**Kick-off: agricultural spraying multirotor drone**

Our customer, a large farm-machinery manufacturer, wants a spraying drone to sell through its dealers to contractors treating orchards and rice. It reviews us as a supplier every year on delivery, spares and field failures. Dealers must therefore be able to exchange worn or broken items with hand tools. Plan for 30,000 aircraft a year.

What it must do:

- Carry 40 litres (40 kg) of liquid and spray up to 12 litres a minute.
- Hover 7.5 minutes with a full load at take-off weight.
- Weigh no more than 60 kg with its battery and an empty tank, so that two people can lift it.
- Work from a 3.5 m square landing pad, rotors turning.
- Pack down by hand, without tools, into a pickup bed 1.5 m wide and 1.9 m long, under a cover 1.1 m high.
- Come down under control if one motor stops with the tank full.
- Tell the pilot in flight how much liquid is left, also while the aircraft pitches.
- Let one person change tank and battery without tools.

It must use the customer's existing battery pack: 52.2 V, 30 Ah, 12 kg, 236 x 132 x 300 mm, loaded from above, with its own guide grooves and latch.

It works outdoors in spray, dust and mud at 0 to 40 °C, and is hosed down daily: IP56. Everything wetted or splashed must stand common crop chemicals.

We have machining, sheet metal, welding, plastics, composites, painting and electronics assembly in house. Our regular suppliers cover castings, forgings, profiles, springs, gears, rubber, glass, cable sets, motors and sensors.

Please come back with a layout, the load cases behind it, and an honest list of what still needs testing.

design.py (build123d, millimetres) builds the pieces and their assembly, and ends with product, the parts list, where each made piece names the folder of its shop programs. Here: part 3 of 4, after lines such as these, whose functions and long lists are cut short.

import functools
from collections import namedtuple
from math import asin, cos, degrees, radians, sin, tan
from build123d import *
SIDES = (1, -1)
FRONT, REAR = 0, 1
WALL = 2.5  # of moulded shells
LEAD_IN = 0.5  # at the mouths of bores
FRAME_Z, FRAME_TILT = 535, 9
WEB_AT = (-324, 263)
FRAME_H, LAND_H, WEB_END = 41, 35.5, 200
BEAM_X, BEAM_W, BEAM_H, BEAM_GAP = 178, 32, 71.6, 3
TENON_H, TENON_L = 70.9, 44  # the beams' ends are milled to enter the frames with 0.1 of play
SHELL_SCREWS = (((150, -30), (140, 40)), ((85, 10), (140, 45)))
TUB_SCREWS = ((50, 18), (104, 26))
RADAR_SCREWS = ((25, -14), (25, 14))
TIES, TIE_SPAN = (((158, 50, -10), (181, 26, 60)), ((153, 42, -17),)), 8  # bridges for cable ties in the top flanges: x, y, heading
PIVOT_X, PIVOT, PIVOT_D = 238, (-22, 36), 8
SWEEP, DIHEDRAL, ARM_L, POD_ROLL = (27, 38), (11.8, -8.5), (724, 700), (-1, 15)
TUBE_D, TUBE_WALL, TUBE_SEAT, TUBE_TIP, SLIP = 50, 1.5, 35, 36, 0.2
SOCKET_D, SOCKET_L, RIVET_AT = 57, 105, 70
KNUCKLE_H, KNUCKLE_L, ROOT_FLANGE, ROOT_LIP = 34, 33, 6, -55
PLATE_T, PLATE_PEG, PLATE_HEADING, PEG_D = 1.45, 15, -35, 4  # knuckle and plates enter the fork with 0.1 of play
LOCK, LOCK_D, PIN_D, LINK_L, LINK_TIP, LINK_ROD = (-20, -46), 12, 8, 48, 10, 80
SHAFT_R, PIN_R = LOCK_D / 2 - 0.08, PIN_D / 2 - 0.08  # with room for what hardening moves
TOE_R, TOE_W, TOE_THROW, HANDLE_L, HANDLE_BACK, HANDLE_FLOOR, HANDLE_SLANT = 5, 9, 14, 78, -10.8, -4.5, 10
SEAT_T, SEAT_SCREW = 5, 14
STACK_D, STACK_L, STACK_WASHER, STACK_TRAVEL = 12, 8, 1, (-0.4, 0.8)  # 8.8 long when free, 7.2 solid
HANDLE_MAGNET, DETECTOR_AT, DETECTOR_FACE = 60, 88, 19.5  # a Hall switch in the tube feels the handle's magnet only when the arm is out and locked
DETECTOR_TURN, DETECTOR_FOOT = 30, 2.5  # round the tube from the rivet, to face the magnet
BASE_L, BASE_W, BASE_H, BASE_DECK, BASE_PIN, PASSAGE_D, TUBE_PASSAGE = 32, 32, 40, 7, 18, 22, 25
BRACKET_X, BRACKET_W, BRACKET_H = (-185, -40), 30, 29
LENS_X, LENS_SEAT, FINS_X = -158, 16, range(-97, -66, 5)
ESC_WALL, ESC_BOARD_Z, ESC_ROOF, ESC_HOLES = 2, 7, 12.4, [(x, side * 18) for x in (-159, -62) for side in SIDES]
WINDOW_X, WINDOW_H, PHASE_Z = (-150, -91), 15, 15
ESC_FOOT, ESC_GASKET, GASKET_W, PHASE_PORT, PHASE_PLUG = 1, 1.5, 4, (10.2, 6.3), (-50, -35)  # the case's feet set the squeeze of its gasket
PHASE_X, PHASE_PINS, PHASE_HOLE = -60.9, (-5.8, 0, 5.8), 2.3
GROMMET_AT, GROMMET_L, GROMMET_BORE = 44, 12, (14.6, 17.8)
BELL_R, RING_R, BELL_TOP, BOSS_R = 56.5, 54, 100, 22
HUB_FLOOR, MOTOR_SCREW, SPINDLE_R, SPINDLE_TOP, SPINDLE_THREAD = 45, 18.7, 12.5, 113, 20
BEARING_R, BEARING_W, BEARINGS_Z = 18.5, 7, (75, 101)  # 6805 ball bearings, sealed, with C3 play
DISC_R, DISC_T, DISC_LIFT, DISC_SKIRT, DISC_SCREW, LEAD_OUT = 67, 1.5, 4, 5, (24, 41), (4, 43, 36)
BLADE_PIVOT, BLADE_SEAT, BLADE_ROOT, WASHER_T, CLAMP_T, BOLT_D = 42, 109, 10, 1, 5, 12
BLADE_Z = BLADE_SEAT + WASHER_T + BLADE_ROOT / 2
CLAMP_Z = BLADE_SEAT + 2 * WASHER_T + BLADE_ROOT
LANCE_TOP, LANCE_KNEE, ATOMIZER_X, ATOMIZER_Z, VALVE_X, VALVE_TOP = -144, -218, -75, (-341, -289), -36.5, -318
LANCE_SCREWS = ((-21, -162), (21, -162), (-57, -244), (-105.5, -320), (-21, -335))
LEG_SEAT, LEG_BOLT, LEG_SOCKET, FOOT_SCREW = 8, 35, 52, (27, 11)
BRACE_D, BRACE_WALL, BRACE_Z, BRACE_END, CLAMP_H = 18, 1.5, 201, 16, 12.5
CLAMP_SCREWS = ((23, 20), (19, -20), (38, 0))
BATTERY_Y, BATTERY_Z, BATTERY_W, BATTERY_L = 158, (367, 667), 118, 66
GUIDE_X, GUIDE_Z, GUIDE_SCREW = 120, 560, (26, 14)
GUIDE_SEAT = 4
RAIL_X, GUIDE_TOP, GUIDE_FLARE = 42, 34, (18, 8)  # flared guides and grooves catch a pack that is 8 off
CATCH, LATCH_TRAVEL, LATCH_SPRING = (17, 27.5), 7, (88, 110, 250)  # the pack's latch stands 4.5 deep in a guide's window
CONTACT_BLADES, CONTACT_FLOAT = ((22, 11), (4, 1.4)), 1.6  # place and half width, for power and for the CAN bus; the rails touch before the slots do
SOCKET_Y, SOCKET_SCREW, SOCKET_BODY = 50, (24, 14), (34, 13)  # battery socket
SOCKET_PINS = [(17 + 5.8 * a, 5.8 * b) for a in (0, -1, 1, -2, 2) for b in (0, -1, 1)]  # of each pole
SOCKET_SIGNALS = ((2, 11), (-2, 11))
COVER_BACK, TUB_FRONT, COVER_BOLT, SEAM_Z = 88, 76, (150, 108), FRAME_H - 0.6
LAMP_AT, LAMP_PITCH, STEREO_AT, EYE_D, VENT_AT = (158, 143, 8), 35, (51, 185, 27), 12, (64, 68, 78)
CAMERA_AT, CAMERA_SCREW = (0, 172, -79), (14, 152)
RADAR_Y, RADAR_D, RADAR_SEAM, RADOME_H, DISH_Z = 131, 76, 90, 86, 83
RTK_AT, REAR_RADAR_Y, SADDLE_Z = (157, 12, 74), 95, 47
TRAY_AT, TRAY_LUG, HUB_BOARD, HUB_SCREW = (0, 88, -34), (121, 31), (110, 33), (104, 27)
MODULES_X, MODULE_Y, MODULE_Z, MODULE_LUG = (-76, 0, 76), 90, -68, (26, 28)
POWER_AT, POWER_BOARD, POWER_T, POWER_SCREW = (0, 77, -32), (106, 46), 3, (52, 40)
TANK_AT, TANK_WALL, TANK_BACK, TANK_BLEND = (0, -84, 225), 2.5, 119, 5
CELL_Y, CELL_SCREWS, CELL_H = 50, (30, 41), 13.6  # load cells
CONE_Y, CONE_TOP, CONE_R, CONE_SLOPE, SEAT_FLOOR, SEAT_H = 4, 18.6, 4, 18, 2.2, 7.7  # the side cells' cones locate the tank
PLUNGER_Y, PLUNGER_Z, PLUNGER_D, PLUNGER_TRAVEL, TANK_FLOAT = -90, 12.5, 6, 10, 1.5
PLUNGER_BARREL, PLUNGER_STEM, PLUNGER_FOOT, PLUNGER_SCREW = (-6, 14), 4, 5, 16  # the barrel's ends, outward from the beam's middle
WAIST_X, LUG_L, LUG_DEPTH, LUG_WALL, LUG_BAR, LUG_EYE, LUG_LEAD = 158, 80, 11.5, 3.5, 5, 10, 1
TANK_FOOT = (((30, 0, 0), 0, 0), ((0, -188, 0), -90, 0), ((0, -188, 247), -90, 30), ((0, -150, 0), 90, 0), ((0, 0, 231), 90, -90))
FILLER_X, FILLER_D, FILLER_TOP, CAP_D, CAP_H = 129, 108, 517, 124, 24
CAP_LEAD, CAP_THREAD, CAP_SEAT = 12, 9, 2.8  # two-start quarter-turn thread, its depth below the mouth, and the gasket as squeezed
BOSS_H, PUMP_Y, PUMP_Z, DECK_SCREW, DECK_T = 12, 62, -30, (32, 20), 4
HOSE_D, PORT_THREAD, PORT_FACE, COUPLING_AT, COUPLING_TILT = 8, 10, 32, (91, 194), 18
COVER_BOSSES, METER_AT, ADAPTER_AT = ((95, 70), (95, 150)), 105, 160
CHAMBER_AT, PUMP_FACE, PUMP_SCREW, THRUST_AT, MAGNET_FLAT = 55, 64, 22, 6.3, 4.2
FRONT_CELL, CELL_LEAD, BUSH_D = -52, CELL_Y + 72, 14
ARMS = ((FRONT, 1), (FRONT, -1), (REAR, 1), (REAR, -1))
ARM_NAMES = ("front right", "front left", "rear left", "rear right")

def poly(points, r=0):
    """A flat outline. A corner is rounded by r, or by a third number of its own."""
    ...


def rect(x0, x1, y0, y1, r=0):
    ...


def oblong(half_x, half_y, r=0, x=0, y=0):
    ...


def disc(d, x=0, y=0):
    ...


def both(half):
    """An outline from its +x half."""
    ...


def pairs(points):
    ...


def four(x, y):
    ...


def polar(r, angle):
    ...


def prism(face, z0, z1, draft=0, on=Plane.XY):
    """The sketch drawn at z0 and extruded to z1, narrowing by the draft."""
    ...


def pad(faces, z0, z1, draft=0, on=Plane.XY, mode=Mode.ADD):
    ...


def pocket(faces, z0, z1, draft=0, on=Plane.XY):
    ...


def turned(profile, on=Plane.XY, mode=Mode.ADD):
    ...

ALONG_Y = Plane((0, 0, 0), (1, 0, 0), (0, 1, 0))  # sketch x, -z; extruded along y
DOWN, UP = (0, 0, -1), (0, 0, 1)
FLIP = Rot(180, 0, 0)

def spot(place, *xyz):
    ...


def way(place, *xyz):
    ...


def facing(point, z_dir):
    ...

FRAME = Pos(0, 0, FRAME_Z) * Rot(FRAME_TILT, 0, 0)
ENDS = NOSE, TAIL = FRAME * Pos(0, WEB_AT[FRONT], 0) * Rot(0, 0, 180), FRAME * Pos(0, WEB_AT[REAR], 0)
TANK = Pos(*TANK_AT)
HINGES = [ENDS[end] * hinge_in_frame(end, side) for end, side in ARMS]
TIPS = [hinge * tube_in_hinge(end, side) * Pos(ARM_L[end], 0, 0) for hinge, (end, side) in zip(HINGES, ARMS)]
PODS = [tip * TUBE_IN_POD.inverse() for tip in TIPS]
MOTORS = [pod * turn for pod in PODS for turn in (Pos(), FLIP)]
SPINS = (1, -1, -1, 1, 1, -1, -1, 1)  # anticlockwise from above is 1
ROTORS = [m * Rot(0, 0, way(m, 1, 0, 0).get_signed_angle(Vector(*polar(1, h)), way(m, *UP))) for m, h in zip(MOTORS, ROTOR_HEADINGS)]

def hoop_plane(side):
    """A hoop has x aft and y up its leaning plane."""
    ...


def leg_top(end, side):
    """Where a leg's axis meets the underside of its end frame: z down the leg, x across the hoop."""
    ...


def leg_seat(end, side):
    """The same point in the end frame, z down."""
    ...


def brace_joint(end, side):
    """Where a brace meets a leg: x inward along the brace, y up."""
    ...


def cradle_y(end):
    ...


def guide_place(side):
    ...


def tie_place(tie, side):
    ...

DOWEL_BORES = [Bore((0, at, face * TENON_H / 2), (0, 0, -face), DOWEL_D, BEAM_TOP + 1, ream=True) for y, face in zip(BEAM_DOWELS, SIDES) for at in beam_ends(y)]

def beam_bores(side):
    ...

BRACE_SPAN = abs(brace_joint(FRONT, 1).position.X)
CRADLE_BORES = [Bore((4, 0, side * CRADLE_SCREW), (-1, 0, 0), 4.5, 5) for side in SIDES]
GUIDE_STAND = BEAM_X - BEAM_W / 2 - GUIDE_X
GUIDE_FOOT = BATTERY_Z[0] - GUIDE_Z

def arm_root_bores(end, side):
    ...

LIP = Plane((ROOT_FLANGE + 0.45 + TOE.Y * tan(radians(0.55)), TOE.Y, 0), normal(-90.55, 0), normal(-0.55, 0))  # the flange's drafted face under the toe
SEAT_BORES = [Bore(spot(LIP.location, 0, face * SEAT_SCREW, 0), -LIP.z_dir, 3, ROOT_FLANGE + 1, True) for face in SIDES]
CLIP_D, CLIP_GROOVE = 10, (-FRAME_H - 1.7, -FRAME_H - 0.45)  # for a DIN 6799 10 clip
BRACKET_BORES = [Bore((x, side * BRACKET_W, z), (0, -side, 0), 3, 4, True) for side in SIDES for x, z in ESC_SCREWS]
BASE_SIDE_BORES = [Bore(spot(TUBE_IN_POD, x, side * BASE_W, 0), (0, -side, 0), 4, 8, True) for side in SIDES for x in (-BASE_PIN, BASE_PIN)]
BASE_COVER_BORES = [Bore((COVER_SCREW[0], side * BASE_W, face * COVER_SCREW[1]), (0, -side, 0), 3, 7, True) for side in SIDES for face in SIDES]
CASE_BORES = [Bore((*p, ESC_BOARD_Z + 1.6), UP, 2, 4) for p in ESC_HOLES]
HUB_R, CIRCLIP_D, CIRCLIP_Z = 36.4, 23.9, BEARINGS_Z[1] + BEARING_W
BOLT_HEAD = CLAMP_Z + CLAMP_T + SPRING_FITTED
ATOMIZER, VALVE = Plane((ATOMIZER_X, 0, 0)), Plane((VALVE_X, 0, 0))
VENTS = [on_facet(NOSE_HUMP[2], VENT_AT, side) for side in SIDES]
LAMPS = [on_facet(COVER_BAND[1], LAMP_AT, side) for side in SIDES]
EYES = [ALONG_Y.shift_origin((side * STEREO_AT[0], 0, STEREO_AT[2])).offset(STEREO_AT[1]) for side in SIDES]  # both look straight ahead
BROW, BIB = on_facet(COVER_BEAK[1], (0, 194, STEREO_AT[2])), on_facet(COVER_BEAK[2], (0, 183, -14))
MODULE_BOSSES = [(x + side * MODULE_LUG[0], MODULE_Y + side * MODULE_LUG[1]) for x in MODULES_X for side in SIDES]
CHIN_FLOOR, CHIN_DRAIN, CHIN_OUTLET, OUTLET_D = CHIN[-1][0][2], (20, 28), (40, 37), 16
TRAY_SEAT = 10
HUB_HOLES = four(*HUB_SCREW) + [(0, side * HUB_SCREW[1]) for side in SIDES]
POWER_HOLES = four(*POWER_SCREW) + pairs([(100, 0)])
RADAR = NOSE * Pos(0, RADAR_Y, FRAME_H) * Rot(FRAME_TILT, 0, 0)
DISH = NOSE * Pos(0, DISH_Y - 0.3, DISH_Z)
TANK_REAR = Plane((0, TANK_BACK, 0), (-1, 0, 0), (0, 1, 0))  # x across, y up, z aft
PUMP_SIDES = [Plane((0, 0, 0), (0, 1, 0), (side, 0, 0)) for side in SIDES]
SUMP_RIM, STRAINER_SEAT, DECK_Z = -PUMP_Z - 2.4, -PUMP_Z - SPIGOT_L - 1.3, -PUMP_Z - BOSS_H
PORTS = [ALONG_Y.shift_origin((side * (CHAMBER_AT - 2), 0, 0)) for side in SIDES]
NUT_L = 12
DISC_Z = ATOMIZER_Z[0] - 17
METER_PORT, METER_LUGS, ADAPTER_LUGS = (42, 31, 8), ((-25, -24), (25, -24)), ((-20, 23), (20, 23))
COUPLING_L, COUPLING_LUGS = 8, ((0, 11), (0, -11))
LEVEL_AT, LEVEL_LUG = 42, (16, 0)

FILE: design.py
def make_load_cell(place=None):
    """On the beams it ends in a cone. place: where it hangs upside down, with a level pad under the tank's foot."""
    with BuildPart() as cell:
        pad(poly([(-5, 1.5), (23, 1.5), (23, 0), (47, 0), (47, 9.5), (23, 9.5), (23, 12), (-5, 12)]), -7, 7, 0, Plane.YZ)
        pocket(oblong(7, 3, 2.9, 14, 6.7), -7, 7, 0, Plane.YZ)
        if not place:
            pad(disc(2 * CONE_R, 0, CONE_Y), CONE_TOP, 11, -CONE_SLOPE)
        else:
            pad(rect(-7, 7, -5, 13, 2), 11, CELL_H)
            pad(oblong(16, 4.5, 2), -3, TANK_AT[2] + TANK_FOOT[-1][0][2] - place.position.Z, 0, Plane(place.inverse() * Pos(place.position)))
        pocket([disc(4.5, 0, y) for y in CELL_SCREWS], 0, 10)
    return cell.part


PLUNGER_AXIS = Plane.YZ.shift_origin((0, 0, PLUNGER_Z))
PLUNGER_HOLES = [(0, k * PLUNGER_SCREW) for k in SIDES]


def make_plunger_body():
    """x outward, from the middle of the beam's top."""
    nose, tail = PLUNGER_BARREL
    with BuildPart() as body:
        pad(rect(nose, tail - 3, -PLUNGER_SCREW - 6, PLUNGER_SCREW + 6, 3), 0, PLUNGER_FOOT)
        pad(rect(nose, tail - 3, -4, 4), 0, PLUNGER_Z)
        turned([(0, nose), (4.5, nose), (5.5, nose + 1), (5.5, tail), (0, tail)], PLUNGER_AXIS)
        pocket(disc(PLUNGER_D + 0.1), nose, tail - 2, 0, PLUNGER_AXIS)
        pocket(disc(PLUNGER_STEM + 0.1), nose, tail, 0, PLUNGER_AXIS)
        pocket([disc(4.5, *p) for p in PLUNGER_HOLES], 0, PLUNGER_FOOT)
    return body.part


def make_plunger_pin():
    """A stainless pin with a nylon knob. Pulled out and given a quarter turn, it rests clear of the lug, and both hands are free to lift the tank."""
    (nose, tail), r, stem = PLUNGER_BARREL, PLUNGER_D / 2, PLUNGER_STEM / 2
    tip, shoulder = nose - PLUNGER_TRAVEL, tail - 2 - PLUNGER_TRAVEL
    with BuildPart() as pin:
        turned([(0, tip), (r - LEAD_IN, tip), (r, tip + LEAD_IN), (r, shoulder), (stem, shoulder), (stem, tail), (0, tail)], PLUNGER_AXIS)
        turned([(0, tail), (5.5, tail), (5.5, tail + 6, 3), (8, tail + 9, 1), (8, tail + 13, 1.5), (0, tail + 13)], PLUNGER_AXIS)  # knob
    return pin.part


def make_detector():
    """It lies against the tube's wall. One eye of its foot goes over the tail of a rivet; the other serves the arm of the other hand."""
    r = TUBE_D / 2 - TUBE_WALL - 0.05
    with BuildPart() as detector:
        pad(disc(2 * r) & rect(DETECTOR_FACE, r + 1, -6, 6), RIVET_AT - 5, DETECTOR_AT + 7, 0, Plane.YZ)
        foot = (disc(2 * r) - disc(2 * (r - DETECTOR_FOOT))) & poly([(0, 0), *(polar(2 * r, side * (DETECTOR_TURN + 12)) for side in SIDES)])
        pad(foot.face(), RIVET_AT - 5, RIVET_AT + 5, 0, Plane.YZ)
        for side in SIDES:
            pocket(disc(4.4, RIVET_AT), 10, 30, 0, Plane(Rot(side * DETECTOR_TURN, 0, 0) * ALONG_Y.location))
    return detector.part

def make_disc_spring(bore, outside, thick, high):
    with BuildPart() as spring:
        turned([(outside / 2, 0), (outside / 2, thick), (bore / 2, high), (bore / 2, high - thick)])
    return spring.part


def make_spring_stack():
    """Four packets of three discs, face to face."""
    a, b, cone, step = 2.1, STACK_D / 2, STACK_TRAVEL[1] / 4, STACK_L / 4
    with BuildPart() as stack:
        turned([(a, 0), (b, cone), (b, 2 * step - cone), (a + 0.5, 2 * step), (b, 2 * step + cone), (b, STACK_L - cone), (a, STACK_L)])
    return stack.part


BATTERY = Pos(0, BATTERY_Y, BATTERY_Z[0])
CONTACTS = Pos(spot(TAIL, 0, SOCKET_Y, 46))
PACK_H, PACK_PLUG = BATTERY_Z[1] - BATTERY_Z[0], (BATTERY.inverse() * CONTACTS).position.Y
SLOT_Z = (PACK_H - 27, PACK_H - 4)


def latch_outline(play=0, travel=0):
    """Leg, bar under the handle, and the lug that ends its travel."""
    return [rect(110 - travel - play, BATTERY_W - 0.2 + 2 * play, 209 - play, 289), rect(44 - travel, BATTERY_W - 0.2 + 2 * play, 283 - play, 289.8 + play),
            rect(84 - travel, 90, 276 - play, 284)]


def make_battery():
    mouth = [(-10, 0), (10, 0), (2, 22), (2, PACK_H - 60), (-2, PACK_H - 60), (-2, 22)]
    with BuildPart() as pack:
        pad(oblong(BATTERY_W, BATTERY_L, 10), 0, PACK_H)
        pad(rect(-44, 44, 0, PACK_PLUG + 22, 8), SLOT_Z[0], PACK_H)
        for x, y in four(BATTERY_W - 9, RAIL_X):
            pocket(poly([(y + across, z) for across, z in mouth]), x, 1.2 * x, 0, Plane.YZ)  # grooves for the guides
        pocket([oblong(3, 3, 0, 14 * k, side * BATTERY_L) for k in range(-6, 7) for side in SIDES], 25, PACK_H - 70)  # cooling channels
        pocket(oblong(70, 42, 10), PACK_H, PACK_H - 34)
        pad(oblong(72, 11), PACK_H - 10, PACK_H)  # handle
        pocket(latch_outline(0.2, LATCH_TRAVEL), -9.2, 9.2, 0, Plane.XZ)
        pocket(disc(9, 0, LATCH_SPRING[2]), *LATCH_SPRING[:2], 0, Plane.YZ)
        pocket([oblong(half + 2, 2 + CONTACT_FLOAT, 0, side * x, PACK_PLUG) for x, half in CONTACT_BLADES for side in SIDES], *SLOT_Z)
    return pack.part


def make_battery_latch():
    """The guide's flare pushes it in. The hand that lifts the pack draws it back by the trigger, with 6 to 12 N."""
    top = CATCH[1] - GUIDE_FOOT - 0.3
    with BuildPart() as latch:
        pad([*latch_outline(), rect(44, 49, 268, 284), poly([(117, 209), (GUIDE_X + 4.5, top - 1), (GUIDE_X + 4.5, top), (117, top)])], -9, 9, 0, Plane.XZ)
    return latch.part


def make_latch_spring():
    wire, coils, length = 0.8, 10, LATCH_SPRING[1] - LATCH_SPRING[0]  # 29 long when free
    with BuildPart() as spring:
        with BuildLine():
            coil = Helix((length - wire) / coils, length - wire, 3.6, (0, 0, wire / 2))
        with BuildSketch(Plane(coil @ 0, z_dir=coil % 0)):
            Circle(wire / 2)
        sweep(is_frenet=True)
    return spring.part


def make_battery_contact(half):
    """A clip that floats in its slot and pinches the blade; its origin is on the slot's roof."""
    leaf = [(3.1, 0), (3.1, -4), (2.4, -15), (3.5, -21), (2.9, -21), (1.8, -15), (2.5, -4), (2.5, -0.6)]
    with BuildPart() as contact:
        pad(poly(both(leaf)), -half - 1.8, half + 1.8, 0, Plane.YZ)
    return contact.part


def make_battery_socket():
    blades = Plane((TAIL * Pos(0, SOCKET_Y, 0)).inverse() * CONTACTS)
    with BuildPart() as socket:
        pad(oblong(*SOCKET_BODY, 3), POWER_AT[2] + POWER_T, 50)
        pad([disc(2.6, *p) for p in pairs(SOCKET_PINS)] + [disc(0.8, *p) for p in SOCKET_SIGNALS], POWER_AT[2] + POWER_T, POWER_AT[2] - 1)
        pad(rect(-32, 32, SOCKET_SCREW[1] - SOCKET_Y - 7, 0, 4), FRAME_H, FRAME_H + 4)
        for x, half in pairs(CONTACT_BLADES):
            pad(poly(both([(2, 0), (2, 24), (0.6, 30)])), x - half, x + half, 0, Plane(blades.location * Plane.YZ.location))
        pocket([disc(4.5, x, y - SOCKET_Y) for x, y in pairs([SOCKET_SCREW])], FRAME_H, FRAME_H + 4)
    return socket.part


def make_radar():
    with BuildPart() as radar:
        pad(disc(62), 0, 18)
        pocket(disc(12.1), 18, 4)
        pocket([disc(3, side * 22) for side in SIDES], 0, 8)
    return radar.part


def make_radar_panel():
    with BuildPart() as panel:
        pad(disc(12), 4.1, 19)
        pad(oblong(30, 7, 2), 19, 74)
    return panel.part


def make_radar_seal():
    """It lies in the dish, stretched round the upright pedestal."""
    r = RADAR_D / 2
    with BuildPart() as seal:
        turned([(0, 0), (r + 6, 0), (r + 6, 1), (r + 4.5, 2.5), (r + 4, 4.5), (0, 4.5)])
        pocket(disc(RADAR_D + 0.8), 0, RADAR_SEAM, 0, Plane(DISH.inverse() * RADAR))
    return seal.part


def make_rear_radar():
    with BuildPart() as radar:
        pad(oblong(42, 30, 8), 0, 28, 12)
        pocket([disc(3, side * 32) for side in SIDES], 0, 8)
    return radar.part


def make_rtk_antenna():
    with BuildPart() as antenna:
        add(prism(oblong(19, 18, 6), -5, 27, 4, Plane(Rot(-FRAME_TILT, 0, 0))) & prism(oblong(30, 30), 0, 40))
        pad(disc(10), 0, -9)
    return antenna.part


def make_lamp():
    with BuildPart() as lamp:
        pad(oblong(18, 34, 7), 0, 12, 4)
        pocket([disc(19, 0, side * LAMP_PITCH / 2) for side in SIDES], 12, 8)
        pocket([disc(3, 0, side * 20) for side in SIDES], 0, 7)
    return lamp.part


def make_lamp_lens():
    with BuildPart() as lens:
        turned([(0, 8), (9.5, 8), (9.5, 11), (5, 13), (0, 13.5)])
    return lens.part


STEREO = BROW.location * Pos(0, 0, -WALL)


def make_stereo_module():
    with BuildPart() as module:
        pad(oblong(36, 10, 3), 0, -24)
        pad(oblong(50, 10, 3), -21, -36)
        for eye in EYES:
            turned([(0, -24), (EYE_D / 2, -24), (EYE_D / 2, 0), (4.6, 0), (4, -1.5), (0, -0.6)], Plane(STEREO.inverse() * eye.location))
        pocket([disc(3, side * 28) for side in SIDES], 0, -8)
    return module.part


CAMERA_TOP = (CAMERA_SCREW[1] - CAMERA_AT[1], -FRAME_H - CAMERA_AT[2])


def make_camera_yoke():
    y, z = CAMERA_TOP
    with BuildPart() as yoke:
        pad(poly([(y - 8, z), (y + 10, z), (18, 4, 10), (8, -22, 10), (-20, -14, 10)]), -44, 44, 0, Plane.YZ)
        pocket(oblong(23, 40), -30, z - 8)
        pocket(disc(8.1), -34, 34, 0, Plane.YZ)
        pocket([disc(3, side * CAMERA_SCREW[0], y) for side in SIDES], z, z - 7)
    return yoke.part


def make_camera():
    with BuildPart() as camera:
        pad(oblong(19, 17, 8), -22, 22, 0, Plane.YZ)
        pad(disc(8), -33.9, 33.9, 0, Plane.YZ)
        turned([(0, 18), (9, 18), (8.5, 25), (6, 25), (5, 23), (0, 24)], ALONG_Y)
    return camera.part


# ---- Where each copy stands ----

def on(place, points, z=0, turn=Pos()):
    return [place * Pos(x, y, z) * turn for x, y in points]


def into(place, bores, grip):
    """Screws that go into these holes through so much other material."""
    return [place * facing(Vector(b.at) - Vector(b.along) * grip, -Vector(b.along)) for b in bores]


UPRIGHT = [Rot(90 + 90 * side, 0, 0) for _, side in ARMS]
PIVOTS = [hinge * Pos(*PIVOT) * up for hinge, up in zip(HINGES, UPRIGHT)]
LOCKS = [hinge * Pos(*LOCK) * up for hinge, up in zip(HINGES, UPRIGHT)]
HANDLES = [hinge * Pos(LOCK[0] + LINK_L, LOCK[1]) * Rot(0, 0, HANDLE_SLANT) for hinge in HINGES]
DETECTORS = [tip * Pos(-ARM_L[end], 0, 0) * Rot(90 - side * (90 + (1 - 2 * end) * DETECTOR_TURN), 0, 0) for tip, (end, side) in zip(TIPS, ARMS)]
STACKS = [lock * facing((-SHAFT_R - STACK_WASHER, 0, 0), (-1, 0, 0)) for lock in LOCKS]
GROMMETS = [tip * facing((GROMMET_AT - ARM_L[end], 0, 0), (1, 0, 0)) for tip, (end, _) in zip(TIPS, ARMS)]
BRACKET_SIDES = [tip * turn for tip in TIPS for turn in (Pos(), FLIP)]
CONTROLLERS = [side * ALONG_Y.location * Pos(0, 0, BRACKET_W + ESC_FOOT) for side in BRACKET_SIDES]
BLADE_POSTS = [rotor * Rot(0, 0, a) * Pos(BLADE_PIVOT, 0, 0) for rotor in ROTORS for a in (0, 180)]
BEAMS = [FRAME * Pos(side * BEAM_X, 0, 0) for side in SIDES]
CRADLES = [FRAME * Plane((side * (BEAM_X + BEAM_W / 2), cradle_y(end), 0), (side, 0, 0), (0, side * (2 * end - 1), 0)).location
           for end, side in ((FRONT, -1), (FRONT, 1), (REAR, 1), (REAR, -1))]
CELLS = [beam * Pos(0, CELL_Y, BEAM_H / 2) for beam in BEAMS] + [NOSE * Pos(0, FRONT_CELL, -FRAME_H) * Rot(0, 180, 0)]
PLUNGERS = [beam * Pos(0, PLUNGER_Y, BEAM_H / 2) * Rot(0, 0, 90 - 90 * side) for beam, side in zip(BEAMS, SIDES)]
TEES = [brace_joint(*arm) for arm in ARMS]
LANCES = PODS[2:]
SUMP = TANK * Pos(0, PUMP_Y, PUMP_Z)
PUMPS = [SUMP * plane.location * Pos(0, 0, PUMP_FACE) for plane in PUMP_SIDES]
BACK = TANK * TANK_REAR.location
METER, ADAPTER, LEVEL = (BACK * Pos(0, y, BOSS_H) for y in (METER_AT, ADAPTER_AT, LEVEL_AT))
COUPLINGS = [BACK * Pos(-side * COUPLING_AT[0], COUPLING_AT[1], BOSS_H) * Rot(0, 0, 90 + (90 - COUPLING_TILT) * side) for side in SIDES]
UNIT_LUGS = on(METER, METER_LUGS) + on(ADAPTER, ADAPTER_LUGS) + on(LEVEL, [LEVEL_LUG]) + [lug for coupling in COUPLINGS for lug in on(coupling, COUPLING_LUGS)]
SUMP_BOSSES = on(TANK, [(x, PUMP_Y + y) for x, y in four(*DECK_SCREW)], 0, FLIP)
CAP = TANK * Pos(FILLER_X, 0, FILLER_TOP + CAP_SEAT)
TRAY, POWER = NOSE * Pos(*TRAY_AT), TAIL * Pos(*POWER_AT)
MODULES = on(NOSE, [(x, MODULE_Y) for x in MODULES_X], MODULE_Z)
MASTS = on(TAIL, pairs([RTK_AT[:2]]), RTK_AT[2])

PLACES = {
    "Front frame": [NOSE],
    "Rear frame": [TAIL],
    "Left beam": BEAMS[:1],
    "Right beam": BEAMS[1:],
    "Beam screw": [p for beam, side in zip(BEAMS, SIDES) for p in into(beam, beam_bores(side)[:8], FRAME_H - TENON_H / 2)],
    "Beam dowel": [p for beam in BEAMS for p in into(beam, DOWEL_BORES, FRAME_H - TENON_H / 2 - 12.2)],
    **{f"Leg bracket {name}": [leg_top(*arm)] for name, arm in zip(ARM_NAMES, ARMS)},
    "Leg bracket screw": [p for end, side in ARMS for p in on(ENDS[end] * leg_seat(end, side), four(*FOOT_SCREW), 5)],
    "Landing hoop": [hoop_plane(side).location for side in SIDES],
    "Leg bolt": [leg_top(*arm) * facing((0, 18.25, LEG_BOLT), (0, 1, 0)) for arm in ARMS],
    "Leg nut": [leg_top(*arm) * facing((0, -18.25, LEG_BOLT), (0, -1, 0)) for arm in ARMS],
    "Cross brace": [tee * Pos(BRACE_SPAN, 0, 0) for tee in TEES[::2]],
    "Brace clamp A": TEES,
    "Brace clamp B": TEES,
    "Brace screw": [p for tee in TEES for p in on(tee, CLAMP_SCREWS, CLAMP_H)],
    "Brace nut": [p for tee in TEES for p in on(tee, CLAMP_SCREWS, -CLAMP_H, FLIP)],
    "Front arm cradle": CRADLES[:2],
    "Rear arm cradle": CRADLES[2:],
    "Cradle screw": [p for cradle in CRADLES for p in into(cradle, CRADLE_BORES, -0.14)],
    "Battery guide": [guide_place(side) for side in SIDES],
    "Guide screw": [p for side in SIDES for p in on(guide_place(side), four(*GUIDE_SCREW), GUIDE_STAND - GUIDE_SEAT, FLIP)],
    "Side load cell": CELLS[:2],
    "Front load cell": CELLS[2:],
    "Load cell screw": [p for cell in CELLS for p in on(cell, [(0, y) for y in CELL_SCREWS], 9.5)],
    "Tank plunger": PLUNGERS,
    "Tank plunger pin": PLUNGERS,
    "Plunger screw": [p for plunger in PLUNGERS for p in on(plunger, PLUNGER_HOLES, PLUNGER_FOOT)],
    "Cable bush": [beam * Pos(0, CELL_LEAD, BEAM_H / 2) for beam in BEAMS] + on(TAIL, pairs([RTK_AT[:2]]), FRAME_H),
    "Arm detector": DETECTORS,

    **{f"Arm root {name}": [hinge] for name, hinge in zip(ARM_NAMES, HINGES)},
    "Friction plate": [hinge * Pos(*PIVOT) * Rot(0, 0, PLATE_HEADING) * turn * Pos(0, 0, KNUCKLE_H) for hinge in HINGES for turn in (Pos(), FLIP)],
    "Pivot bolt": [pivot * Pos(0, 0, FRAME_H) for pivot in PIVOTS],
    "Pivot washer": [pivot * FLIP * Pos(0, 0, FRAME_H) for pivot in PIVOTS],
    "Pivot nut": [pivot * FLIP * Pos(0, 0, FRAME_H + 2) for pivot in PIVOTS],
    "Lock shaft": LOCKS,
    "Lock clip": [lock * Pos(0, 0, CLIP_GROOVE[0]) * Rot(0, 0, 180) for lock in LOCKS],
    "Lock link": [lock * facing((LINK_L + LINK_TIP, 0, 0), (1, 0, 0)) for lock in LOCKS],
    "Lock spring": STACKS,
    "Lock washer": [stack * Pos(0, 0, z) for stack in STACKS for z in (-STACK_WASHER, STACK_L)],
    "Lock nut": [stack * Pos(0, 0, STACK_L + STACK_WASHER) for stack in STACKS],
    "Setting nut": [lock * facing((SHAFT_R - STACK_TRAVEL[0], 0, 0), (1, 0, 0)) for lock in LOCKS],
    "Lock pin": [lock * Pos(LINK_L, 0, 0) for lock in LOCKS],
    "Lock handle": HANDLES,
    "Handle sleeve": HANDLES,
    "Handle magnet": [handle * facing((HANDLE_MAGNET, HANDLE_FLOOR, 0), (0, 1, 0)) for handle in HANDLES],
    "Lock seat": [hinge * LIP.location for hinge in HINGES],
    "Lock seat screw": [p for hinge in HINGES for p in into(hinge, SEAT_BORES, SEAT_T)],
    "Front arm tube": TIPS[:2],
    "Rear arm tube": TIPS[2:],
    "Arm rivet": [p for hinge, arm in zip(HINGES, ARMS) for p in into(hinge, arm_root_bores(*arm), 0)],
    "Controller bracket": TIPS,
    "Front arm grommet": GROMMETS[:2],
    "Rear arm grommet": GROMMETS[2:],
    "Controller case": CONTROLLERS,
    "Controller gasket": [case * Pos(0, 0, -ESC_FOOT) for case in CONTROLLERS],
    "Phase socket": CONTROLLERS,
    "Phase plug": CONTROLLERS,
    "Thermal pad": [case * Pos(0, 0, ESC_ROOF) for case in CONTROLLERS],
    "Speed controller board": [case * Pos(0, 0, ESC_BOARD_Z) for case in CONTROLLERS],
    "Controller board screw": [p for case in CONTROLLERS for p in into(case, CASE_BORES, 1.6)],
    "Controller screw": [p for tip in TIPS for p in into(tip, BRACKET_BORES, 3 + ESC_FOOT)],
    "Red lens": [case * Pos(LENS_X, 0, LENS_SEAT) for case in CONTROLLERS[:4]],
    "Green lens": [case * Pos(LENS_X, 0, LENS_SEAT) for case in CONTROLLERS[4:]],
    "Motor base": PODS,
    "Base screw": [p for pod in PODS for p in into(pod, BASE_SIDE_BORES, 0)],
    "Passage bush": [pod * Pos(0, 0, -BASE_H) for pod in PODS],
    "Tube plug": [tip * facing((TUBE_TIP, 0, 0), (1, 0, 0)) for tip in TIPS],
    "Pod cover": MOTORS,
    "Pod cover screw": [p for pod in PODS for p in into(pod, BASE_COVER_BORES, WALL)],

    "Motor hub": MOTORS,
    "Motor screw": [p for m in MOTORS for p in on(m, four(MOTOR_SCREW, MOTOR_SCREW), HUB_FLOOR)],
    "Stator": MOTORS,
    "Stator winding": MOTORS,
    "Bearing inner ring": [m * Pos(0, 0, z) for m in MOTORS for z in BEARINGS_Z],
    "Bearing outer ring": [m * Pos(0, 0, z) for m in MOTORS for z in BEARINGS_Z],
    "Bearing spacer": [m * Pos(0, 0, BEARINGS_Z[0] + BEARING_W) for m in MOTORS],
    "Circlip": [m * Pos(0, 0, CIRCLIP_Z + 0.05) for m in MOTORS],
    "Spindle plug": [pod * Pos(0, 0, SPINDLE_TOP) for pod in PODS],
    "Motor bell": ROTORS,
    "Magnet ring": ROTORS,
    "Rain disc": [rotor * Pos(0, 0, BELL_TOP + DISC_LIFT) for rotor in ROTORS],
    "Rain disc screw": [p for rotor in ROTORS for p in on(rotor, four(*DISC_SCREW), BELL_TOP + DISC_LIFT + DISC_T)],
    "Blade washer": [post * Pos(0, 0, z) for post in BLADE_POSTS for z in (BLADE_SEAT, CLAMP_Z - WASHER_T)],
    **{name: [post * Pos(0, 0, BLADE_Z) * Rot(180 * (k // 2 % 2), 0, 0) for k, post in enumerate(BLADE_POSTS) if SPINS[k // 2] == spin]
       for name, spin in (("Propeller blade CCW", 1), ("Propeller blade CW", -1))},
    "Blade clamp": [rotor * Pos(0, 0, CLAMP_Z) for rotor in ROTORS],
    "Blade spring": [post * Pos(0, 0, CLAMP_Z + CLAMP_T) for post in BLADE_POSTS],
    "Blade bolt": [post * Pos(0, 0, BOLT_HEAD) for post in BLADE_POSTS],

    "Radio antenna": PODS[:2],
    "Antenna collar": PODS[:2],
    "Lance shaft": LANCES,
    "Lance shell A": LANCES,
    "Lance shell B": LANCES,
    "Lance screw": [lance * facing((x, 4, z), (0, 1, 0)) for lance in LANCES for x, z in LANCE_SCREWS],
    "Atomizer motor": [lance * ATOMIZER.location for lance in LANCES],
    "Atomizer shaft": [lance * ATOMIZER.location for lance in LANCES],
    "Atomizer disc": [lance * Pos(ATOMIZER_X, 0, DISC_Z) for lance in LANCES],
    "Atomizer nut": [lance * Pos(ATOMIZER_X, 0, DISC_Z) * FLIP for lance in LANCES],
    "Drip valve": [lance * VALVE.location for lance in LANCES],

    "Chin": [NOSE],
    "Cord grip": [NOSE * Pos(*CHIN_OUTLET, CHIN_FLOOR)],
    "Tub screw": [p for end in ENDS for p in on(end, pairs(TUB_SCREWS), -FRAME_H - WALL, FLIP)],
    "Spray module": MODULES[:1],
    "Avionics module": MODULES[1:2],
    "Radio module": MODULES[2:],
    "Module screw": on(NOSE, MODULE_BOSSES, MODULE_Z + 2.5),
    "Board tray": [TRAY],
    "Tray screw": on(TRAY, four(*TRAY_LUG), WALL),
    "Distribution board": [TRAY * Pos(0, 0, TRAY_SEAT)],
    "Board screw": on(TRAY, HUB_HOLES, TRAY_SEAT + 1.6) + on(POWER, POWER_HOLES, POWER_T),
    "Front cover": [NOSE],
    "Front cover screw": on(NOSE, pairs([COVER_BOLT]), -FRAME_H - WALL, FLIP),
    "Glare shield": [NOSE * BIB.location],
    "Lamp": [NOSE * lamp.location for lamp in LAMPS],
    "Lamp lens": [NOSE * lamp.location * Pos(0, side * LAMP_PITCH / 2) for lamp in LAMPS for side in SIDES],
    "Lamp screw": [p for lamp in LAMPS for p in on(NOSE * lamp.location, [(0, 20), (0, -20)], -WALL, FLIP)],
    "Stereo camera": [NOSE * STEREO],
    "Stereo screw": on(NOSE * BROW.location, pairs([(28, 0)])),
    "Camera yoke": [NOSE * Pos(*CAMERA_AT)],
    "Pilot camera": [NOSE * Pos(*CAMERA_AT)],
    "Yoke screw": on(NOSE, pairs([CAMERA_SCREW]), WALL - FRAME_H),
    "Radar base": [RADAR],
    "Radar base screw": on(NOSE, pairs(RADAR_SCREWS), FRAME_H + 3.5),
    "Radar": [RADAR * Pos(0, 0, RADAR_SEAM + 6)],
    "Radar panel": [RADAR * Pos(0, 0, RADAR_SEAM + 6)],
    "Radar screw": on(RADAR, pairs([(22, 0)]), RADAR_SEAM + 3, FLIP) + on(TAIL, pairs([(32, REAR_RADAR_Y)]), -FRAME_H),
    "Radome": [RADAR * Pos(0, 0, RADAR_SEAM)],
    "Nose shell": [NOSE],
    "Vent grille": [NOSE * vent.location * Pos(0, 0, 1.5) for vent in VENTS],
    "Vent membrane": [NOSE * vent.location * Pos(0, 0, -WALL) for vent in VENTS],
    "Radar seal": [DISH],
    "Shell screw": [p for end, points in zip(ENDS, SHELL_SCREWS) for p in on(end, pairs(points), FRAME_H + WALL)],
    "Tail tub": [TAIL],
    "Rear radar": [TAIL * Pos(0, REAR_RADAR_Y, -FRAME_H - WALL) * FLIP],
    "Power board": [POWER],
    "Battery socket": [TAIL * Pos(0, SOCKET_Y, 0)],
    "Socket screw": on(TAIL, pairs([SOCKET_SCREW]), FRAME_H + 4),
    "Tail shell": [TAIL],
    "Socket boot": [TAIL * Pos(0, SOCKET_Y, SADDLE_Z)],
    "RTK antenna": MASTS,
    "RTK nut": [mast * Pos(0, 0, -WALL) * FLIP for mast in MASTS],
    "Battery": [BATTERY],
    "Battery latch": [BATTERY],
    "Latch spring": [BATTERY * facing((LATCH_SPRING[0], 0, LATCH_SPRING[2]), (1, 0, 0))],
    **{name: on(BATTERY, pairs([(x, PACK_PLUG)]), SLOT_Z[1]) for name, (x, _) in zip(("Power contact", "Signal contact"), CONTACT_BLADES)},

    "Tank": [TANK],
    "Tank seat": [cell * Pos(0, CONE_Y, CONE_TOP + SEAT_FLOOR) * FLIP for cell in CELLS[:2]],
    "Tank lug": [plunger * PLUNGER_AXIS.offset(WAIST_X - BEAM_X).location for plunger in PLUNGERS],
    "Tank spigot": [TANK * Pos(0, PUMP_Y, 0) * FLIP],
    "Tank boss": on(BACK, pairs(COVER_BOSSES)) + [lug * Pos(0, 0, -BOSS_H) for lug in UNIT_LUGS] + SUMP_BOSSES,
    "Tank screw": on(BACK, pairs(COVER_BOSSES), BOSS_H + WALL) + [lug * Pos(0, 0, 2.5) for lug in UNIT_LUGS] + [boss * Pos(0, 0, BOSS_H + DECK_T) for boss in SUMP_BOSSES],
    "Tank cap": [CAP],
    "Cap gasket": [CAP * FLIP],
    "Vent valve": [CAP],
    "Tank cover": [BACK],
    "Flow meter": [METER],
    "Tank adapter": [ADAPTER],
    "Level sensor": [LEVEL],
    "Hose coupling": COUPLINGS,
    "Hose fitting": [SUMP * port.location * Pos(0, 0, PORT_FACE) for port in PORTS],
    "Strainer": [SUMP * Pos(0, 0, STRAINER_SEAT)],
    "Spigot seal": [SUMP * Pos(0, 0, SUMP_RIM - 2.4)],
    "Pump housing": [SUMP],
    "Pump can": PUMPS,
    "Pump seal": [pump * Pos(0, 0, 0.75) for pump in PUMPS],
    "Pump spindle": [pump * Pos(0, 0, -9.5) for pump in PUMPS],
    "Thrust washer": [pump * Pos(0, 0, -THRUST_AT) for pump in PUMPS],
    "Impeller": PUMPS,
    "Impeller bush": PUMPS,
    "Impeller magnet": [pump * Pos(0, 0, 5) for pump in PUMPS],
    "Pump motor": PUMPS,
    "Pump magnet cup": PUMPS,
    "Pump screw": [p for pump in PUMPS for p in on(pump, four(PUMP_SCREW, PUMP_SCREW), 7)],
}

# Screws, blade bolts, lock links, lance shafts and antennas go into tapped metal with threadlocker
SCREWS = {
    "Beam screw": "ISO7380 M6x12", "Leg bracket screw": "ISO4762 M4x10", "Leg bolt": "ISO4762 M4x45", "Brace screw": "ISO7380 M3x30",
    "Cradle screw": "ISO7380 M4x8", "Guide screw": "ISO7380 M4x8", "Load cell screw": "ISO7380 M4x14", "Plunger screw": "ISO4762 M4x12", "Lock seat screw": "ISO7380 M3x12",
    "Controller screw": "ISO4762 M3x8", "Base screw": "ISO4762 M4x10", "Pod cover screw": "ISO7380 M3x8", "Motor screw": "ISO4762 M4x12",
    "Rain disc screw": "ISO7045 M2x10", "Controller board screw": "ISO7045 M2x5", "Lance screw": "TAPPING 2.9x13", "Tub screw": "ISO7380 M4x8", "Module screw": "TAPPING 2.9x9.5",
    "Tray screw": "TAPPING 2.9x9.5", "Board screw": "TAPPING 2.9x9.5", "Front cover screw": "TAPPING 2.9x9.5", "Lamp screw": "ISO7380 M3x8",
    "Stereo screw": "ISO7380 M3x8", "Yoke screw": "ISO7380 M3x8", "Radar base screw": "ISO7380 M4x8", "Radar screw": "ISO7380 M3x8",
    "Shell screw": "ISO7380 M4x8", "Socket screw": "ISO7380 M4x8", "Tank screw": "TAPPING 2.9x9.5", "Pump screw": "TAPPING 2.9x13",
}


# ---- Wiring ----

# The nets on each plug, from pin 1. Motors are numbered 1 to 4 above and 5 to 8 below
BUS = ("CANH", "CANL")
ARM_PINS = [(f"PWM{k + 1}", "TLM", "GND", f"PWM{k + 5}", "TLM", "GND") for k in range(4)]
DETECTOR_PINS = [("+12VD", "GND", f"LOCK{k + 1}") for k in range(4)]
ATOMIZER_PINS = [(f"+52VS{k + 1}", "GND", f"SPIN{k + 1}") for k in range(2)]
SUPPLY_PINS = ("+12VA", "+12VB", "+52VP", "GND", "GND", "GND")
SIGNAL_PINS = ("PWM3", "PWM7", "PWM4", "PWM8", "TLM", "GND", "LOCK3", "LOCK4", "SPIN1", "SPIN2", *BUS)
AVIONICS_PINS = ("+12VF", "GND", *(f"PWM{n + 1}" for n in range(8)), *(f"LOCK{k + 1}" for k in range(4)), *BUS, "TX", "RX", "TLM", "LIGHT")
RADIO_PINS, RADAR_PINS, LAMP_PINS = ("+12VF", "GND", "TX", "RX"), ("+12VR", "GND", *BUS), ("+12VL", "LAMP")
SPRAY_PINS = ("+12VB", "GND", *BUS, "SPIN1", "SPIN2", "EXCP", "EXCN", *(f"CELL{n + 1}{pole}" for n in range(3) for pole in "PN"))
CELL_PINS = [("EXCP", "EXCN", f"CELL{n + 1}P", f"CELL{n + 1}N") for n in range(3)]
TANK_PINS = ("+52VP", "+12VT", *BUS, "GND", "GND")


# Rails. Battery, 52 V, 240 A in laden hover and 350 A with all drives at rated torque: battery socket, power board, one XT90 and 6 mm2 pair for each
# speed controller, AWG10 phases to its motor. The pack reports charge, cell voltages, temperature and faults on the CAN bus, through the signal trunk.
# +52VS, 6.3 A fuse each: atomizer motors, through the rear arms. +52VP, 5 A fuse: supply trunk, tank cable, adapter and its two pump drivers.
# +12VA and +12VB, a 40 W converter each. Either feeds +12VF through a diode: avionics, cameras, radio. All else has a fuse: +12VR (radars) on A;
# +12VL (lamps), +12VT (flow meter, level sensor) and +12VD (arm detectors, 0.25 A on each board) on B, which also feeds spray module and load cells.
# The rotors have no brake or encoder. They are stopped from the remote controller, and the battery has its own switch.
HUB, SUPPLY, HOSE = "Distribution board-1", "Power board-1", ("black PU hose", HOSE_D)
FEED_AMPS, PHASE_AMPS = 42, 41  # at the rated 10 N m, which the blades take at 1830 rpm; the controllers allow the peak for 3 s
ATOMIZER_AMPS = 4.6  # 0.17 N m at 11000 rpm throws 6 litres a minute


def on_board(board, number, **more):
    when = {"keyed": f"label J{number}"} if board in (HUB, SUPPLY) else {}
    return {"board": board, "ref": f"J{number}"} | when | more


def on_unit(copy, by, at, out, row=(1, 0, 0), **more):
    place = place_of(copy)
    return {"on": copy, "by": by, "at": tuple(spot(place, *at)), "out": tuple(way(place, *out)), "row": tuple(way(place, *row)), **more}


def on_module(name, by, x, face=-1):
    return on_unit(f"{name} module-1", by, (x, face * 23.7, 12), (0, face, 0))


def held(place, at, along, **how):
    return {"at": tuple(spot(place, *at)), "along": tuple(way(place, *along)), **how}


def past(place, side, *points):
    return [tuple(spot(place, side * x, y, z)) for x, y, z in points]


def tied(end, n, side, d):
    """A tie that draws a bundle of diameter d up against its bridge."""
    return held(ENDS[end] * tie_place(TIES[end][n], side), (0, 0, LAND_H - 0.7 - d / 2), (1, 0, 0), tie=FORKS[2 * end])

def taped(end, side, x, d):
    """A cable taped to the lower flange where it leaves a beam."""
    return held(ENDS[end], (side * x, 36, 0.7 + d / 2 - LAND_H), (-side, 1.2, 0), by="tape", on=FORKS[2 * end])


def along_beam(hand, x, z):
    """Forward through the left (1) or right beam."""
    return past(FRAME, hand, *((x, y, z) for y in (WEB_AT[REAR], 180, -30, -240, WEB_AT[FRONT])))


def colour(net):
    return "red" if net[0] == "+" else "black" if net == "GND" else ("white", "yellow", "blue", "green")[sum(map(ord, net)) % 4]


def current(net, amps):
    """Supplies, lamp returns and motor phases carry the load; the rest are signals."""
    return amps if net.startswith(("+", "GND", "LAMP")) or net in "UVW" else 0.01


def wires(nets, start, end, size="AWG26 silicone", amps=0.5, first=1):
    return [[net, f"{start}.{first + n}", f"{end}.{n + 1}", f"{size} {colour(net)}", current(net, amps)] for n, net in enumerate(nets)]


def cable(kind, d, start, end, nets=(), amps=0.1, first=1):
    cores = [[net, str(first + n), str(n + 1), colour(net), current(net, amps)] for n, net in enumerate(nets)]
    return {"kind": kind, "d": d, "from": start, "to": end} | ({"cores": cores} if cores else {})


def covered(cover, *via):
    return {"via": via, "cover": cover}


def lead(name, after, start, route, end, nets, kind=None, d=0, **rating):
    """Wires, or one cable, between two ends. The route has free lengths, points and holds."""
    content = {"cables": [cable(kind, d, "a", "b", nets, **rating)]} if kind else {"wires": wires(nets, "a", "b", **rating)}
    holds = {f"hold {n}": item for n, item in enumerate(route) if isinstance(item, dict)}
    via = [f"hold {n}" if isinstance(item, dict) else item for n, item in enumerate(route)]
    return {"name": name, "after": after, "ends": {"a": start, "b": end}, "holds": holds, "runs": [["a", *via, "b"]], **content}


def arm_harness(k):
    (end, side), tip, pod = ARMS[k], TIPS[k], PODS[k]
    hand, levels = side if end == REAR else -side, ("upper", "lower")
    ends = {"signals": on_board((HUB, SUPPLY)[end], 21 + k), "lock": on_board((HUB, SUPPLY)[end], 31 + k),
            "detector": on_unit(f"Arm detector-{k + 1}", "lead", (DETECTOR_AT + 7, DETECTOR_FACE + 1.5, 0), (1, 0, 0), UP)}
    holds = {"seal": held(GROMMETS[k], (0, 0, 0), UP, by=SEALS[k], after=SEALS[k]), "fork": held(tip, (-230, 0, 0), (1, 0, 0))}
    runs = [covered("braid", "seal", (465, 440)[end], "fork"), ["seal", 80, *past(DETECTORS[k], 1, (62, 7, 9), (92, 10, 15), (104, 16, 8)), "detector"]]
    cores = wires(DETECTOR_PINS[k], "lock", "detector", amps=0.02)
    for n, level in enumerate(levels):
        controller, bracket = f"Speed controller board-{2 * k + n + 1}", BRACKET_SIDES[2 * k + n]
        ends |= {f"{level} supply": on_board(SUPPLY, 11 + k + 4 * n), f"{level} power": on_board(controller, 1), f"{level} signal": on_board(controller, 2)}
        runs += [["fork", (140, 136)[end], *past(bracket, 1, (-170, -8, -7), (-132, -13, -7), (-118, -8, -7)), f"{level} power"],
                 ["fork", 105, *past(bracket, 1, (-170, 10, -7), (-148, 18, -7)), f"{level} signal"]]
        cores += wires(("+52V", "GND"), f"{level} supply", f"{level} power", "6 mm2 silicone", FEED_AMPS)
        signals = wires(ARM_PINS[k][3 * n:3 * n + 3], "signals", f"{level} signal", amps=0.01, first=1 + 3 * n)
        cores += [[f"{net}>PWM" if "PWM" in net else net, *rest] for net, *rest in signals]
    if end == FRONT:
        ends |= {"antenna": on_unit(f"Radio antenna-{k + 1}", "SMA", (0, 0, 12 - SPINDLE_TOP), UP), "radio": on_module("Radio", "SMA", 6 + 18 * side)}
        holds |= {"tie": tied(end, 0, side, 5.9), "mouth": tied(end, 1, side, 13.8), "web": held(TAIL, (hand * BEAM_X, 6, 4), (0, 1, 0))}
        runs += [covered("braid", "seal", 182, *past(NOSE, side, (245, 42, -8), (222, 36, -10), (204, 44, 14)), "mouth"),
                 covered("ties", "mouth", 628, *along_beam(hand, BEAM_X, 21)[:2:-1], *along_beam(hand, 182, 10)[2:0:-1], "web"),
                 ["web", 150, *past(TAIL, hand, (162, 44, 0), (120, 57, 10), (96, 53, 21)), "upper supply"],
                 ["web", 175, *past(TAIL, hand, (160, 46, 8), (120, 62, 22), (80, 54, 29)), "lower supply"],
                 covered("braid", "seal", 190, *past(NOSE, side, (240, 38, -14), (208, 20, -12), (185, 36, 18)), "tie"),
                 ["tie", 120, *past(NOSE, side, (115, 60, 28), (82, 74, 12)), "signals"],
                 ["tie", 142, *past(NOSE, side, (115, 64, 30), (64, 78, 14)), "lock"],
                 ["tie", (150, 285)[k], *past(NOSE, side, (120, 54, 26), (100, 42, 0)), *past(NOSE, 1, (82 + 18 * side, 34, -35)), "radio"],
                 ["fork", 310, *past(tip, 1, (-160, 0, -20), (-90, 0, -20)), *past(pod, 1, (-20, 0, -12), (0, 0, -40)), "antenna"]]
        cables = [cable("coax", 2.5, "radio", "antenna")]
    else:
        valve, atomizer = share(k - 2, 2, "Drip valve", "Atomizer motor")
        ends |= {"spin": on_board(SUPPLY, 41 + k), "atomizer": on_unit(atomizer, "Nano-Fit 3", (8, 0, ATOMIZER_Z[1]), UP, (0, 1, 0)),
                 "valve": on_unit(valve, "fitting", (0, 0, VALVE_TOP + NUT_L), UP),
                 "coupling": on_unit(f"Hose coupling-{k - 1}", "fitting", (COUPLING_L + NUT_L, 0, METER_PORT[2]), (1, 0, 0), UP, after="@tank")}
        holds |= {"tie": tied(end, 0, side, 15.2), "knee": held(pod, (0, 0, -199), DOWN)}
        runs += [covered("braid", "seal", 210, *past(TAIL, side, (238, 42, -8), (212, 24, -12), (192, 26, 14), (174, 35, 27)), "tie"),
                 ["tie", 106, *past(TAIL, side, (120, 58, 27), (94, 76, 24)), "upper supply"],
                 ["tie", 120, *past(TAIL, side, (120, 58, 30), (80, 74, 30)), "lower supply"],
                 ["tie", 125, *past(TAIL, side, (125, 62, 24), (96, 96, 8)), "signals"],
                 ["tie", 135, *past(TAIL, side, (128, 64, 26), (96, 108, 12)), "spin"],
                 ["tie", 135, *past(TAIL, side, (130, 62, 22), (106, 104, 8)), "lock"],
                 ["seal", 420, *past(TAIL, side, (234, 36, -12), (208, 0, -16), (202, -70, -28), (195, -130, -85)),
                  *past(Pos(), side, (178, 80, 442), (150, 56, 434)), "coupling"],
                 covered("tape", "fork", 434, *past(tip, 1, (-160, 0, -18), (-100, 0, -18), (-35, 0, 0)), *past(pod, 1, (-3, 0, -20), (0, 0, -60)), "knee"),
                 ["knee", 120, *past(pod, 1, (-10, 0, -228), (-33.5, 0, -267)), "valve"],
                 ["knee", 120, *past(pod, 1, (-10, 0, -220), (-65, 0, -269)), "atomizer"]]
        cores += wires(ATOMIZER_PINS[k - 2], "spin", "atomizer", "AWG20 silicone", ATOMIZER_AMPS)
        cables = [cable(*HOSE, "coupling", "valve")]
    # The harness is drawn into the arm on the bench, before the grommet. Its tail is led through the frame once the arm is pinned on.
    holds |= {name: holds[name] | {"after": f"Pivot nut-{k + 1}"} for name in ("tie", "mouth", "web") if name in holds}
    return {"name": f"{ARM_NAMES[k]} arm", "after": f"Circlip-{2 * k + 2}", "ends": ends, "holds": holds, "runs": runs, "wires": cores, "cables": cables}


def motor_leads():
    listed = []
    for m, rotor in enumerate(ROTOR_NAMES):
        socket, plug, winding = share(m, 8, "Phase socket", "Phase plug", "Stator winding")
        start = on_unit(socket, "bullet", (PHASE_PLUG[1], 0, PHASE_Z), (1, 0, 0), (0, 1, 0), drawn=plug, pitch=PHASE_PINS[-1], amps=60, mm2=6)
        listed.append(lead(rotor, plug, start, [62, *past(MOTORS[m], 1, (-14, 47, 2), (1, 44, 18))], on_unit(winding, "lead", LEAD_OUT, DOWN), "UVW", size="AWG10 silicone", amps=PHASE_AMPS))
    return listed


def frame_leads():
    done, listed = "Load cell screw-1", []
    for name, ref, hand, x, nets, kind, amps in (("supply", 2, 1, 60, SUPPLY_PINS, "6x0.5 cable", 3.9), ("signal", 3, -1, 66, SIGNAL_PINS, "12x0.14 cable", 0.01)):
        route = [190, *past(TAIL, hand, (110, 92, 18), (134, 72, -4)), taped(REAR, hand, 160, 6.4), 673, *along_beam(hand, 173, -23), taped(FRONT, -hand, 160, 6.4),
                 175, *past(NOSE, -hand, (136, 66, -10), (112, 92, 20), (x + 16, 104, 22))]
        listed.append(lead(f"{name} trunk", done, on_board(SUPPLY, ref), route, on_board(HUB, ref), nets, kind, 6.4, amps=amps))
    route = [170, *past(TAIL, 1, (105, 84, -53), (135, 68, -40), (152, 56, -31)), taped(REAR, 1, 168, 3.6), 671, *along_beam(1, 182, -25), taped(FRONT, -1, 168, 3.6),
             110, *past(NOSE, -1, (135, 66, -10), (110, 76, 4))]
    listed.append(lead("rear radar", done, on_unit("Rear radar-1", "JST GH 4", (40.5, 0, 8), (1, 0, 0), (0, 1, 0)), route, on_board(HUB, 10), RADAR_PINS, "4x0.14 cable", 3.6, amps=0.4))
    for n, hand in enumerate(SIDES):
        route = [(988, 837)[n], *past(TAIL, hand, (*RTK_AT[:2], 30), (162, 18, 2)), *along_beam(hand, 168, -13), *past(NOSE, -hand, (150, 42, -10), (115, 54, -3)),
                 *past(NOSE, 1, (82 - 6 * hand, 36, -30))]
        listed.append(lead(f"{HANDS[n]} RTK antenna", done, on_unit(f"RTK antenna-{n + 1}", "SMA", (0, 0, -9), DOWN), route, on_module("Radio", "SMA", 6 - 6 * hand), (), "coax", 2.5))
    return listed


def load_cell_harness():
    cells = [on_unit(cell, "JST GH 4", (0, 47, 6), (0, 1, 0)) for cell in copies("Side load cell")] + [on_unit("Front load cell-1", "JST GH 4", (-7, 36, 5), (-1, 0, 0), (0, 1, 0))]
    routes = [[length, *past(FRAME, hand, (BEAM_X, 120, 38), (172, 122, 18), (169, 95, 5)), *along_beam(hand, 168, 5)[2:], *past(NOSE, -hand, (150, 45, 10), (110, 58, 12)),
               *past(NOSE, 1, (-25 - 14 * hand, 74, 6))] for hand, length in zip(SIDES, (710, 765))]
    routes.append([220, *past(NOSE, 1, (20, -14, -60), (20, 8, -90), (20, 28, -76), (5, 38, -25), (-18, 64, 4))])
    return {"name": "load cells", "after": "Tub screw-1", "ends": {"hub": on_board(HUB, 7)} | {f"cell {n + 1}": cell for n, cell in enumerate(cells)},
            "runs": [[f"cell {n + 1}", *route, "hub"] for n, route in enumerate(routes)],
            "cables": [cable("4x0.1 cable", 3, "hub", f"cell {n + 1}", nets, 0.01, 1 + 4 * n) for n, nets in enumerate(CELL_PINS)]}


def nose_leads():
    done, listed, video = "Tub screw-1", [], ("+12VF", "GND", "TXP", "TXN", "RXP", "RXN")
    for name, ref, by, x, shift, nets in (("Spray", 4, "JST PHD 14", -76, 0, SPRAY_PINS), ("Avionics", 5, "JST PHD 20", 18, 0, AVIONICS_PINS), ("Radio", 6, "JST PH 4", 54, -21, RADIO_PINS)):
        listed.append(lead(f"{name.lower()} module", done, on_board(HUB, ref), [105, *past(NOSE, 1, (x, 52, 0), (x, 42, -16), (x, 44, -48))], on_module(name, by, shift), nets,
                           amps=1.1 if name == "Avionics" else 0.4))
    for n, side in enumerate(SIDES):
        listed.append(lead(f"{HANDS[1 - n]} lamp", done, on_unit(f"Lamp-{n + 1}", "JST PH 2", (0, 0, 0), DOWN), [125, *past(NOSE, side, (150, 112, 10), (110, 110, 16))],
                           on_board(HUB, 41 + n), LAMP_PINS, size="AWG24 silicone"))
    cameras = (("stereo", on_unit("Stereo camera-1", "JST GH 6", (0, 0, -36), DOWN, after="@face"), 105, (4, 138, 18), 12),
               ("pilot", on_unit("Camera yoke-1", "JST GH 6", (0, *CAMERA_TOP), UP, after="@face"), 75, (-3, 143, -22), -12))
    for name, end, length, point, x in cameras:
        listed.append(lead(f"{name} camera", done, end, [length, *past(NOSE, 1, point, (x, 130.5, -32), (x, 127, -50))], on_module("Avionics", "JST GH 6", x, 1), video, size="AWG28", amps=0.3))
    route = [175, *past(NOSE, 1, (92, 72, 18), (72, 58, 29), (50, 44, 8), (41, 37, -35)), held(place_of("Cord grip-1"), (0, 0, WALL / 2), DOWN, by="Cord grip-1"),
             720, *past(NOSE, 1, (55, 12, -115)), *past(TANK, -1, (135, -165, 112), (150, -60, 92), (150, 20, 135), (146, 100, 204), (100, 154, 213), (35, 148, 212))]
    return listed + [
        lead("tank", done, on_board(HUB, 8), route, on_unit("Tank adapter-1", "Micro-Fit 2x3", (5, 18.6, 14), (0, 1, 0), after="@tank"), TANK_PINS, "6x0.5 cable", 6.4, amps=3.9),
        lead("radar", "@radar", on_unit("Radar-1", "lead", (0, 0, 0), DOWN), [165, *past(NOSE, 1, (-12, 118, 45))], on_board(HUB, 9), RADAR_PINS, "4x0.14 cable", 3.6, amps=0.7)]


def tank_leads():
    listed, done, sensor = [], "Tank screw-5", ("+12VT", "GND")
    adapter, meter, (x, y, z) = functools.partial(on_unit, "Tank adapter-1"), functools.partial(on_unit, "Flow meter-1"), METER_PORT
    for n, side in enumerate(SIDES):
        listed += [lead(f"{HANDS[n]} pump", done, on_unit(f"Pump motor-{n + 1}", "lead", (26, 0, 30), (1, 0, 0), UP), [250, *past(BACK, -side, (84, -10, 14), (77, 60, 20), (76, 135, 27))],
                        adapter("MR30", (-side * 35.5, 0, 16), (-side, 0, 0), (0, 1, 0)), "UVW", "3x0.5 cable", 5, amps=2),
                   lead(f"{HANDS[n]} pump hose", done, on_unit(f"Hose fitting-{n + 1}", "fitting", (0, 0, 3 + NUT_L), UP),
                        [131, *past(BACK, -side, (51, -21, 16), (46, 20, 27))], meter("fitting", (-side * x, -y, z), (0, -1, 0)), (), *HOSE),
                   lead(f"{HANDS[n]} meter hose", done, meter("fitting", (-side * x, y, z), (0, 1, 0)), [68, *past(BACK, -side, (x, 158, 20), (51, 178, 20))],
                        on_unit(f"Hose coupling-{n + 1}", "fitting", (-COUPLING_L - NUT_L, 0, z), (-1, 0, 0), UP), (), *HOSE)]
    return listed + [
        lead("flow meter", done, on_unit("Flow meter-1", "lead", (-25, 19.6, 16), (0, 1, 0)), [60, *past(METER, 1, (0, 27, 20))], adapter("JST GH 4", (22, -18.6, 16), (0, -1, 0)),
             (*sensor, "FLOW1", "FLOW2"), size="AWG26", amps=0.1),
        lead("level sensor", done, on_unit("Level sensor-1", "lead", (0, 9, 4), (0, 1, 0)), [100, *past(BACK, 1, (0, 78, 6), (0, 122, 6))], adapter("JST GH 3", (0, -18.8, 5), (0, -1, 0)),
             (*sensor, "EMPTY"), size="AWG26", amps=0.02)]


def harnesses():
    return [arm_harness(k) for k in range(4)] + motor_leads() + frame_leads() + [load_cell_harness()] + nose_leads() + tank_leads()


# ---- What the pieces are ----

BLACK, DARK, GREY, COATED, ANODISED = "#1c1d1f plastic", "#34373a plastic", "#8b9298 plastic", "#222426 paint", "black anodised aluminium"
DIE_CAST, NYLON, BOLT_STEEL = "aluminium A380", "PA6-GF30", "bolt steel 23MnB4"
MADE = {
    **dict.fromkeys(("Front frame", "Rear frame", "Lock handle", "Controller case", "Motor hub", "Motor bell"), (DIE_CAST, COATED)),
    **{f"{kind} {name}": (DIE_CAST, COATED) for kind in ("Leg bracket", "Arm root") for name in ARM_NAMES},
    "Radar base": (DIE_CAST, "#5d6469 paint"),
    **dict.fromkeys(("Left beam", "Right beam", "Controller bracket", "Motor base"), ("aluminium 6063-T6", ANODISED)),
    **dict.fromkeys(("Landing hoop", "Cross brace"), ("aluminium 6061-T6", COATED)),
    **dict.fromkeys(("Blade clamp", "Lance shaft"), ("aluminium 6061-T6", ANODISED)),
    **dict.fromkeys(("Front arm tube", "Rear arm tube"), ("aluminium 7075-T6", COATED)),
    **dict.fromkeys(("Pivot bolt", "Lock shaft", "Lock pin", "Blade bolt"), (BOLT_STEEL, "zinc steel")),
    **dict.fromkeys(("Brace clamp A", "Brace clamp B", "Front arm cradle", "Rear arm cradle", "Battery guide", "Tube plug", "Rain disc", "Lance shell A", "Lance shell B", "Board tray",
                     "Propeller blade CCW", "Propeller blade CW"), (NYLON, BLACK)),
    **dict.fromkeys(("Friction plate", "Blade washer", "Atomizer disc"), ("acetal (POM)", DARK)),
    **dict.fromkeys(("Pod cover", "Chin", "Vent grille", "Glare shield", "Tail tub"), ("ASA", BLACK)),
    **dict.fromkeys(("Nose shell", "Front cover", "Radome", "Tail shell", "Tank cover"), ("ASA", GREY)),
    **dict.fromkeys(("Tank", "Tank boss", "Tank seat", "Tank lug", "Tank spigot"), ("HDPE", "#eceae4 plastic")),
    **dict.fromkeys(("Pump housing", "Pump can", "Impeller"), ("PP-GF30", BLACK)),
    "Tank cap": ("PP", DARK),
    **dict.fromkeys(("Handle sleeve", "Front arm grommet", "Rear arm grommet", "Socket boot"), ("rubber EPDM", "black rubber")),
    **dict.fromkeys(("Cap gasket", "Controller gasket"), ("foam", "black rubber")),
    "Lock seat": ("stainless steel 316", "stainless steel"),
    "Bearing spacer": ("aluminium 6061-T6", "aluminium"),
    "Red lens": ("PC", "#e8231a plastic"),
    "Green lens": ("PC", "#19d27a plastic"),
    "Distribution board": ("FR4", BLACK),
    **dict.fromkeys(("Power board", "Speed controller board"), ("FR4", "#1d5c34 plastic")),
}


def unit(name, grams, finish=BLACK, **more):
    return {"bought": name, "grams": grams, "finish": finish, **more}
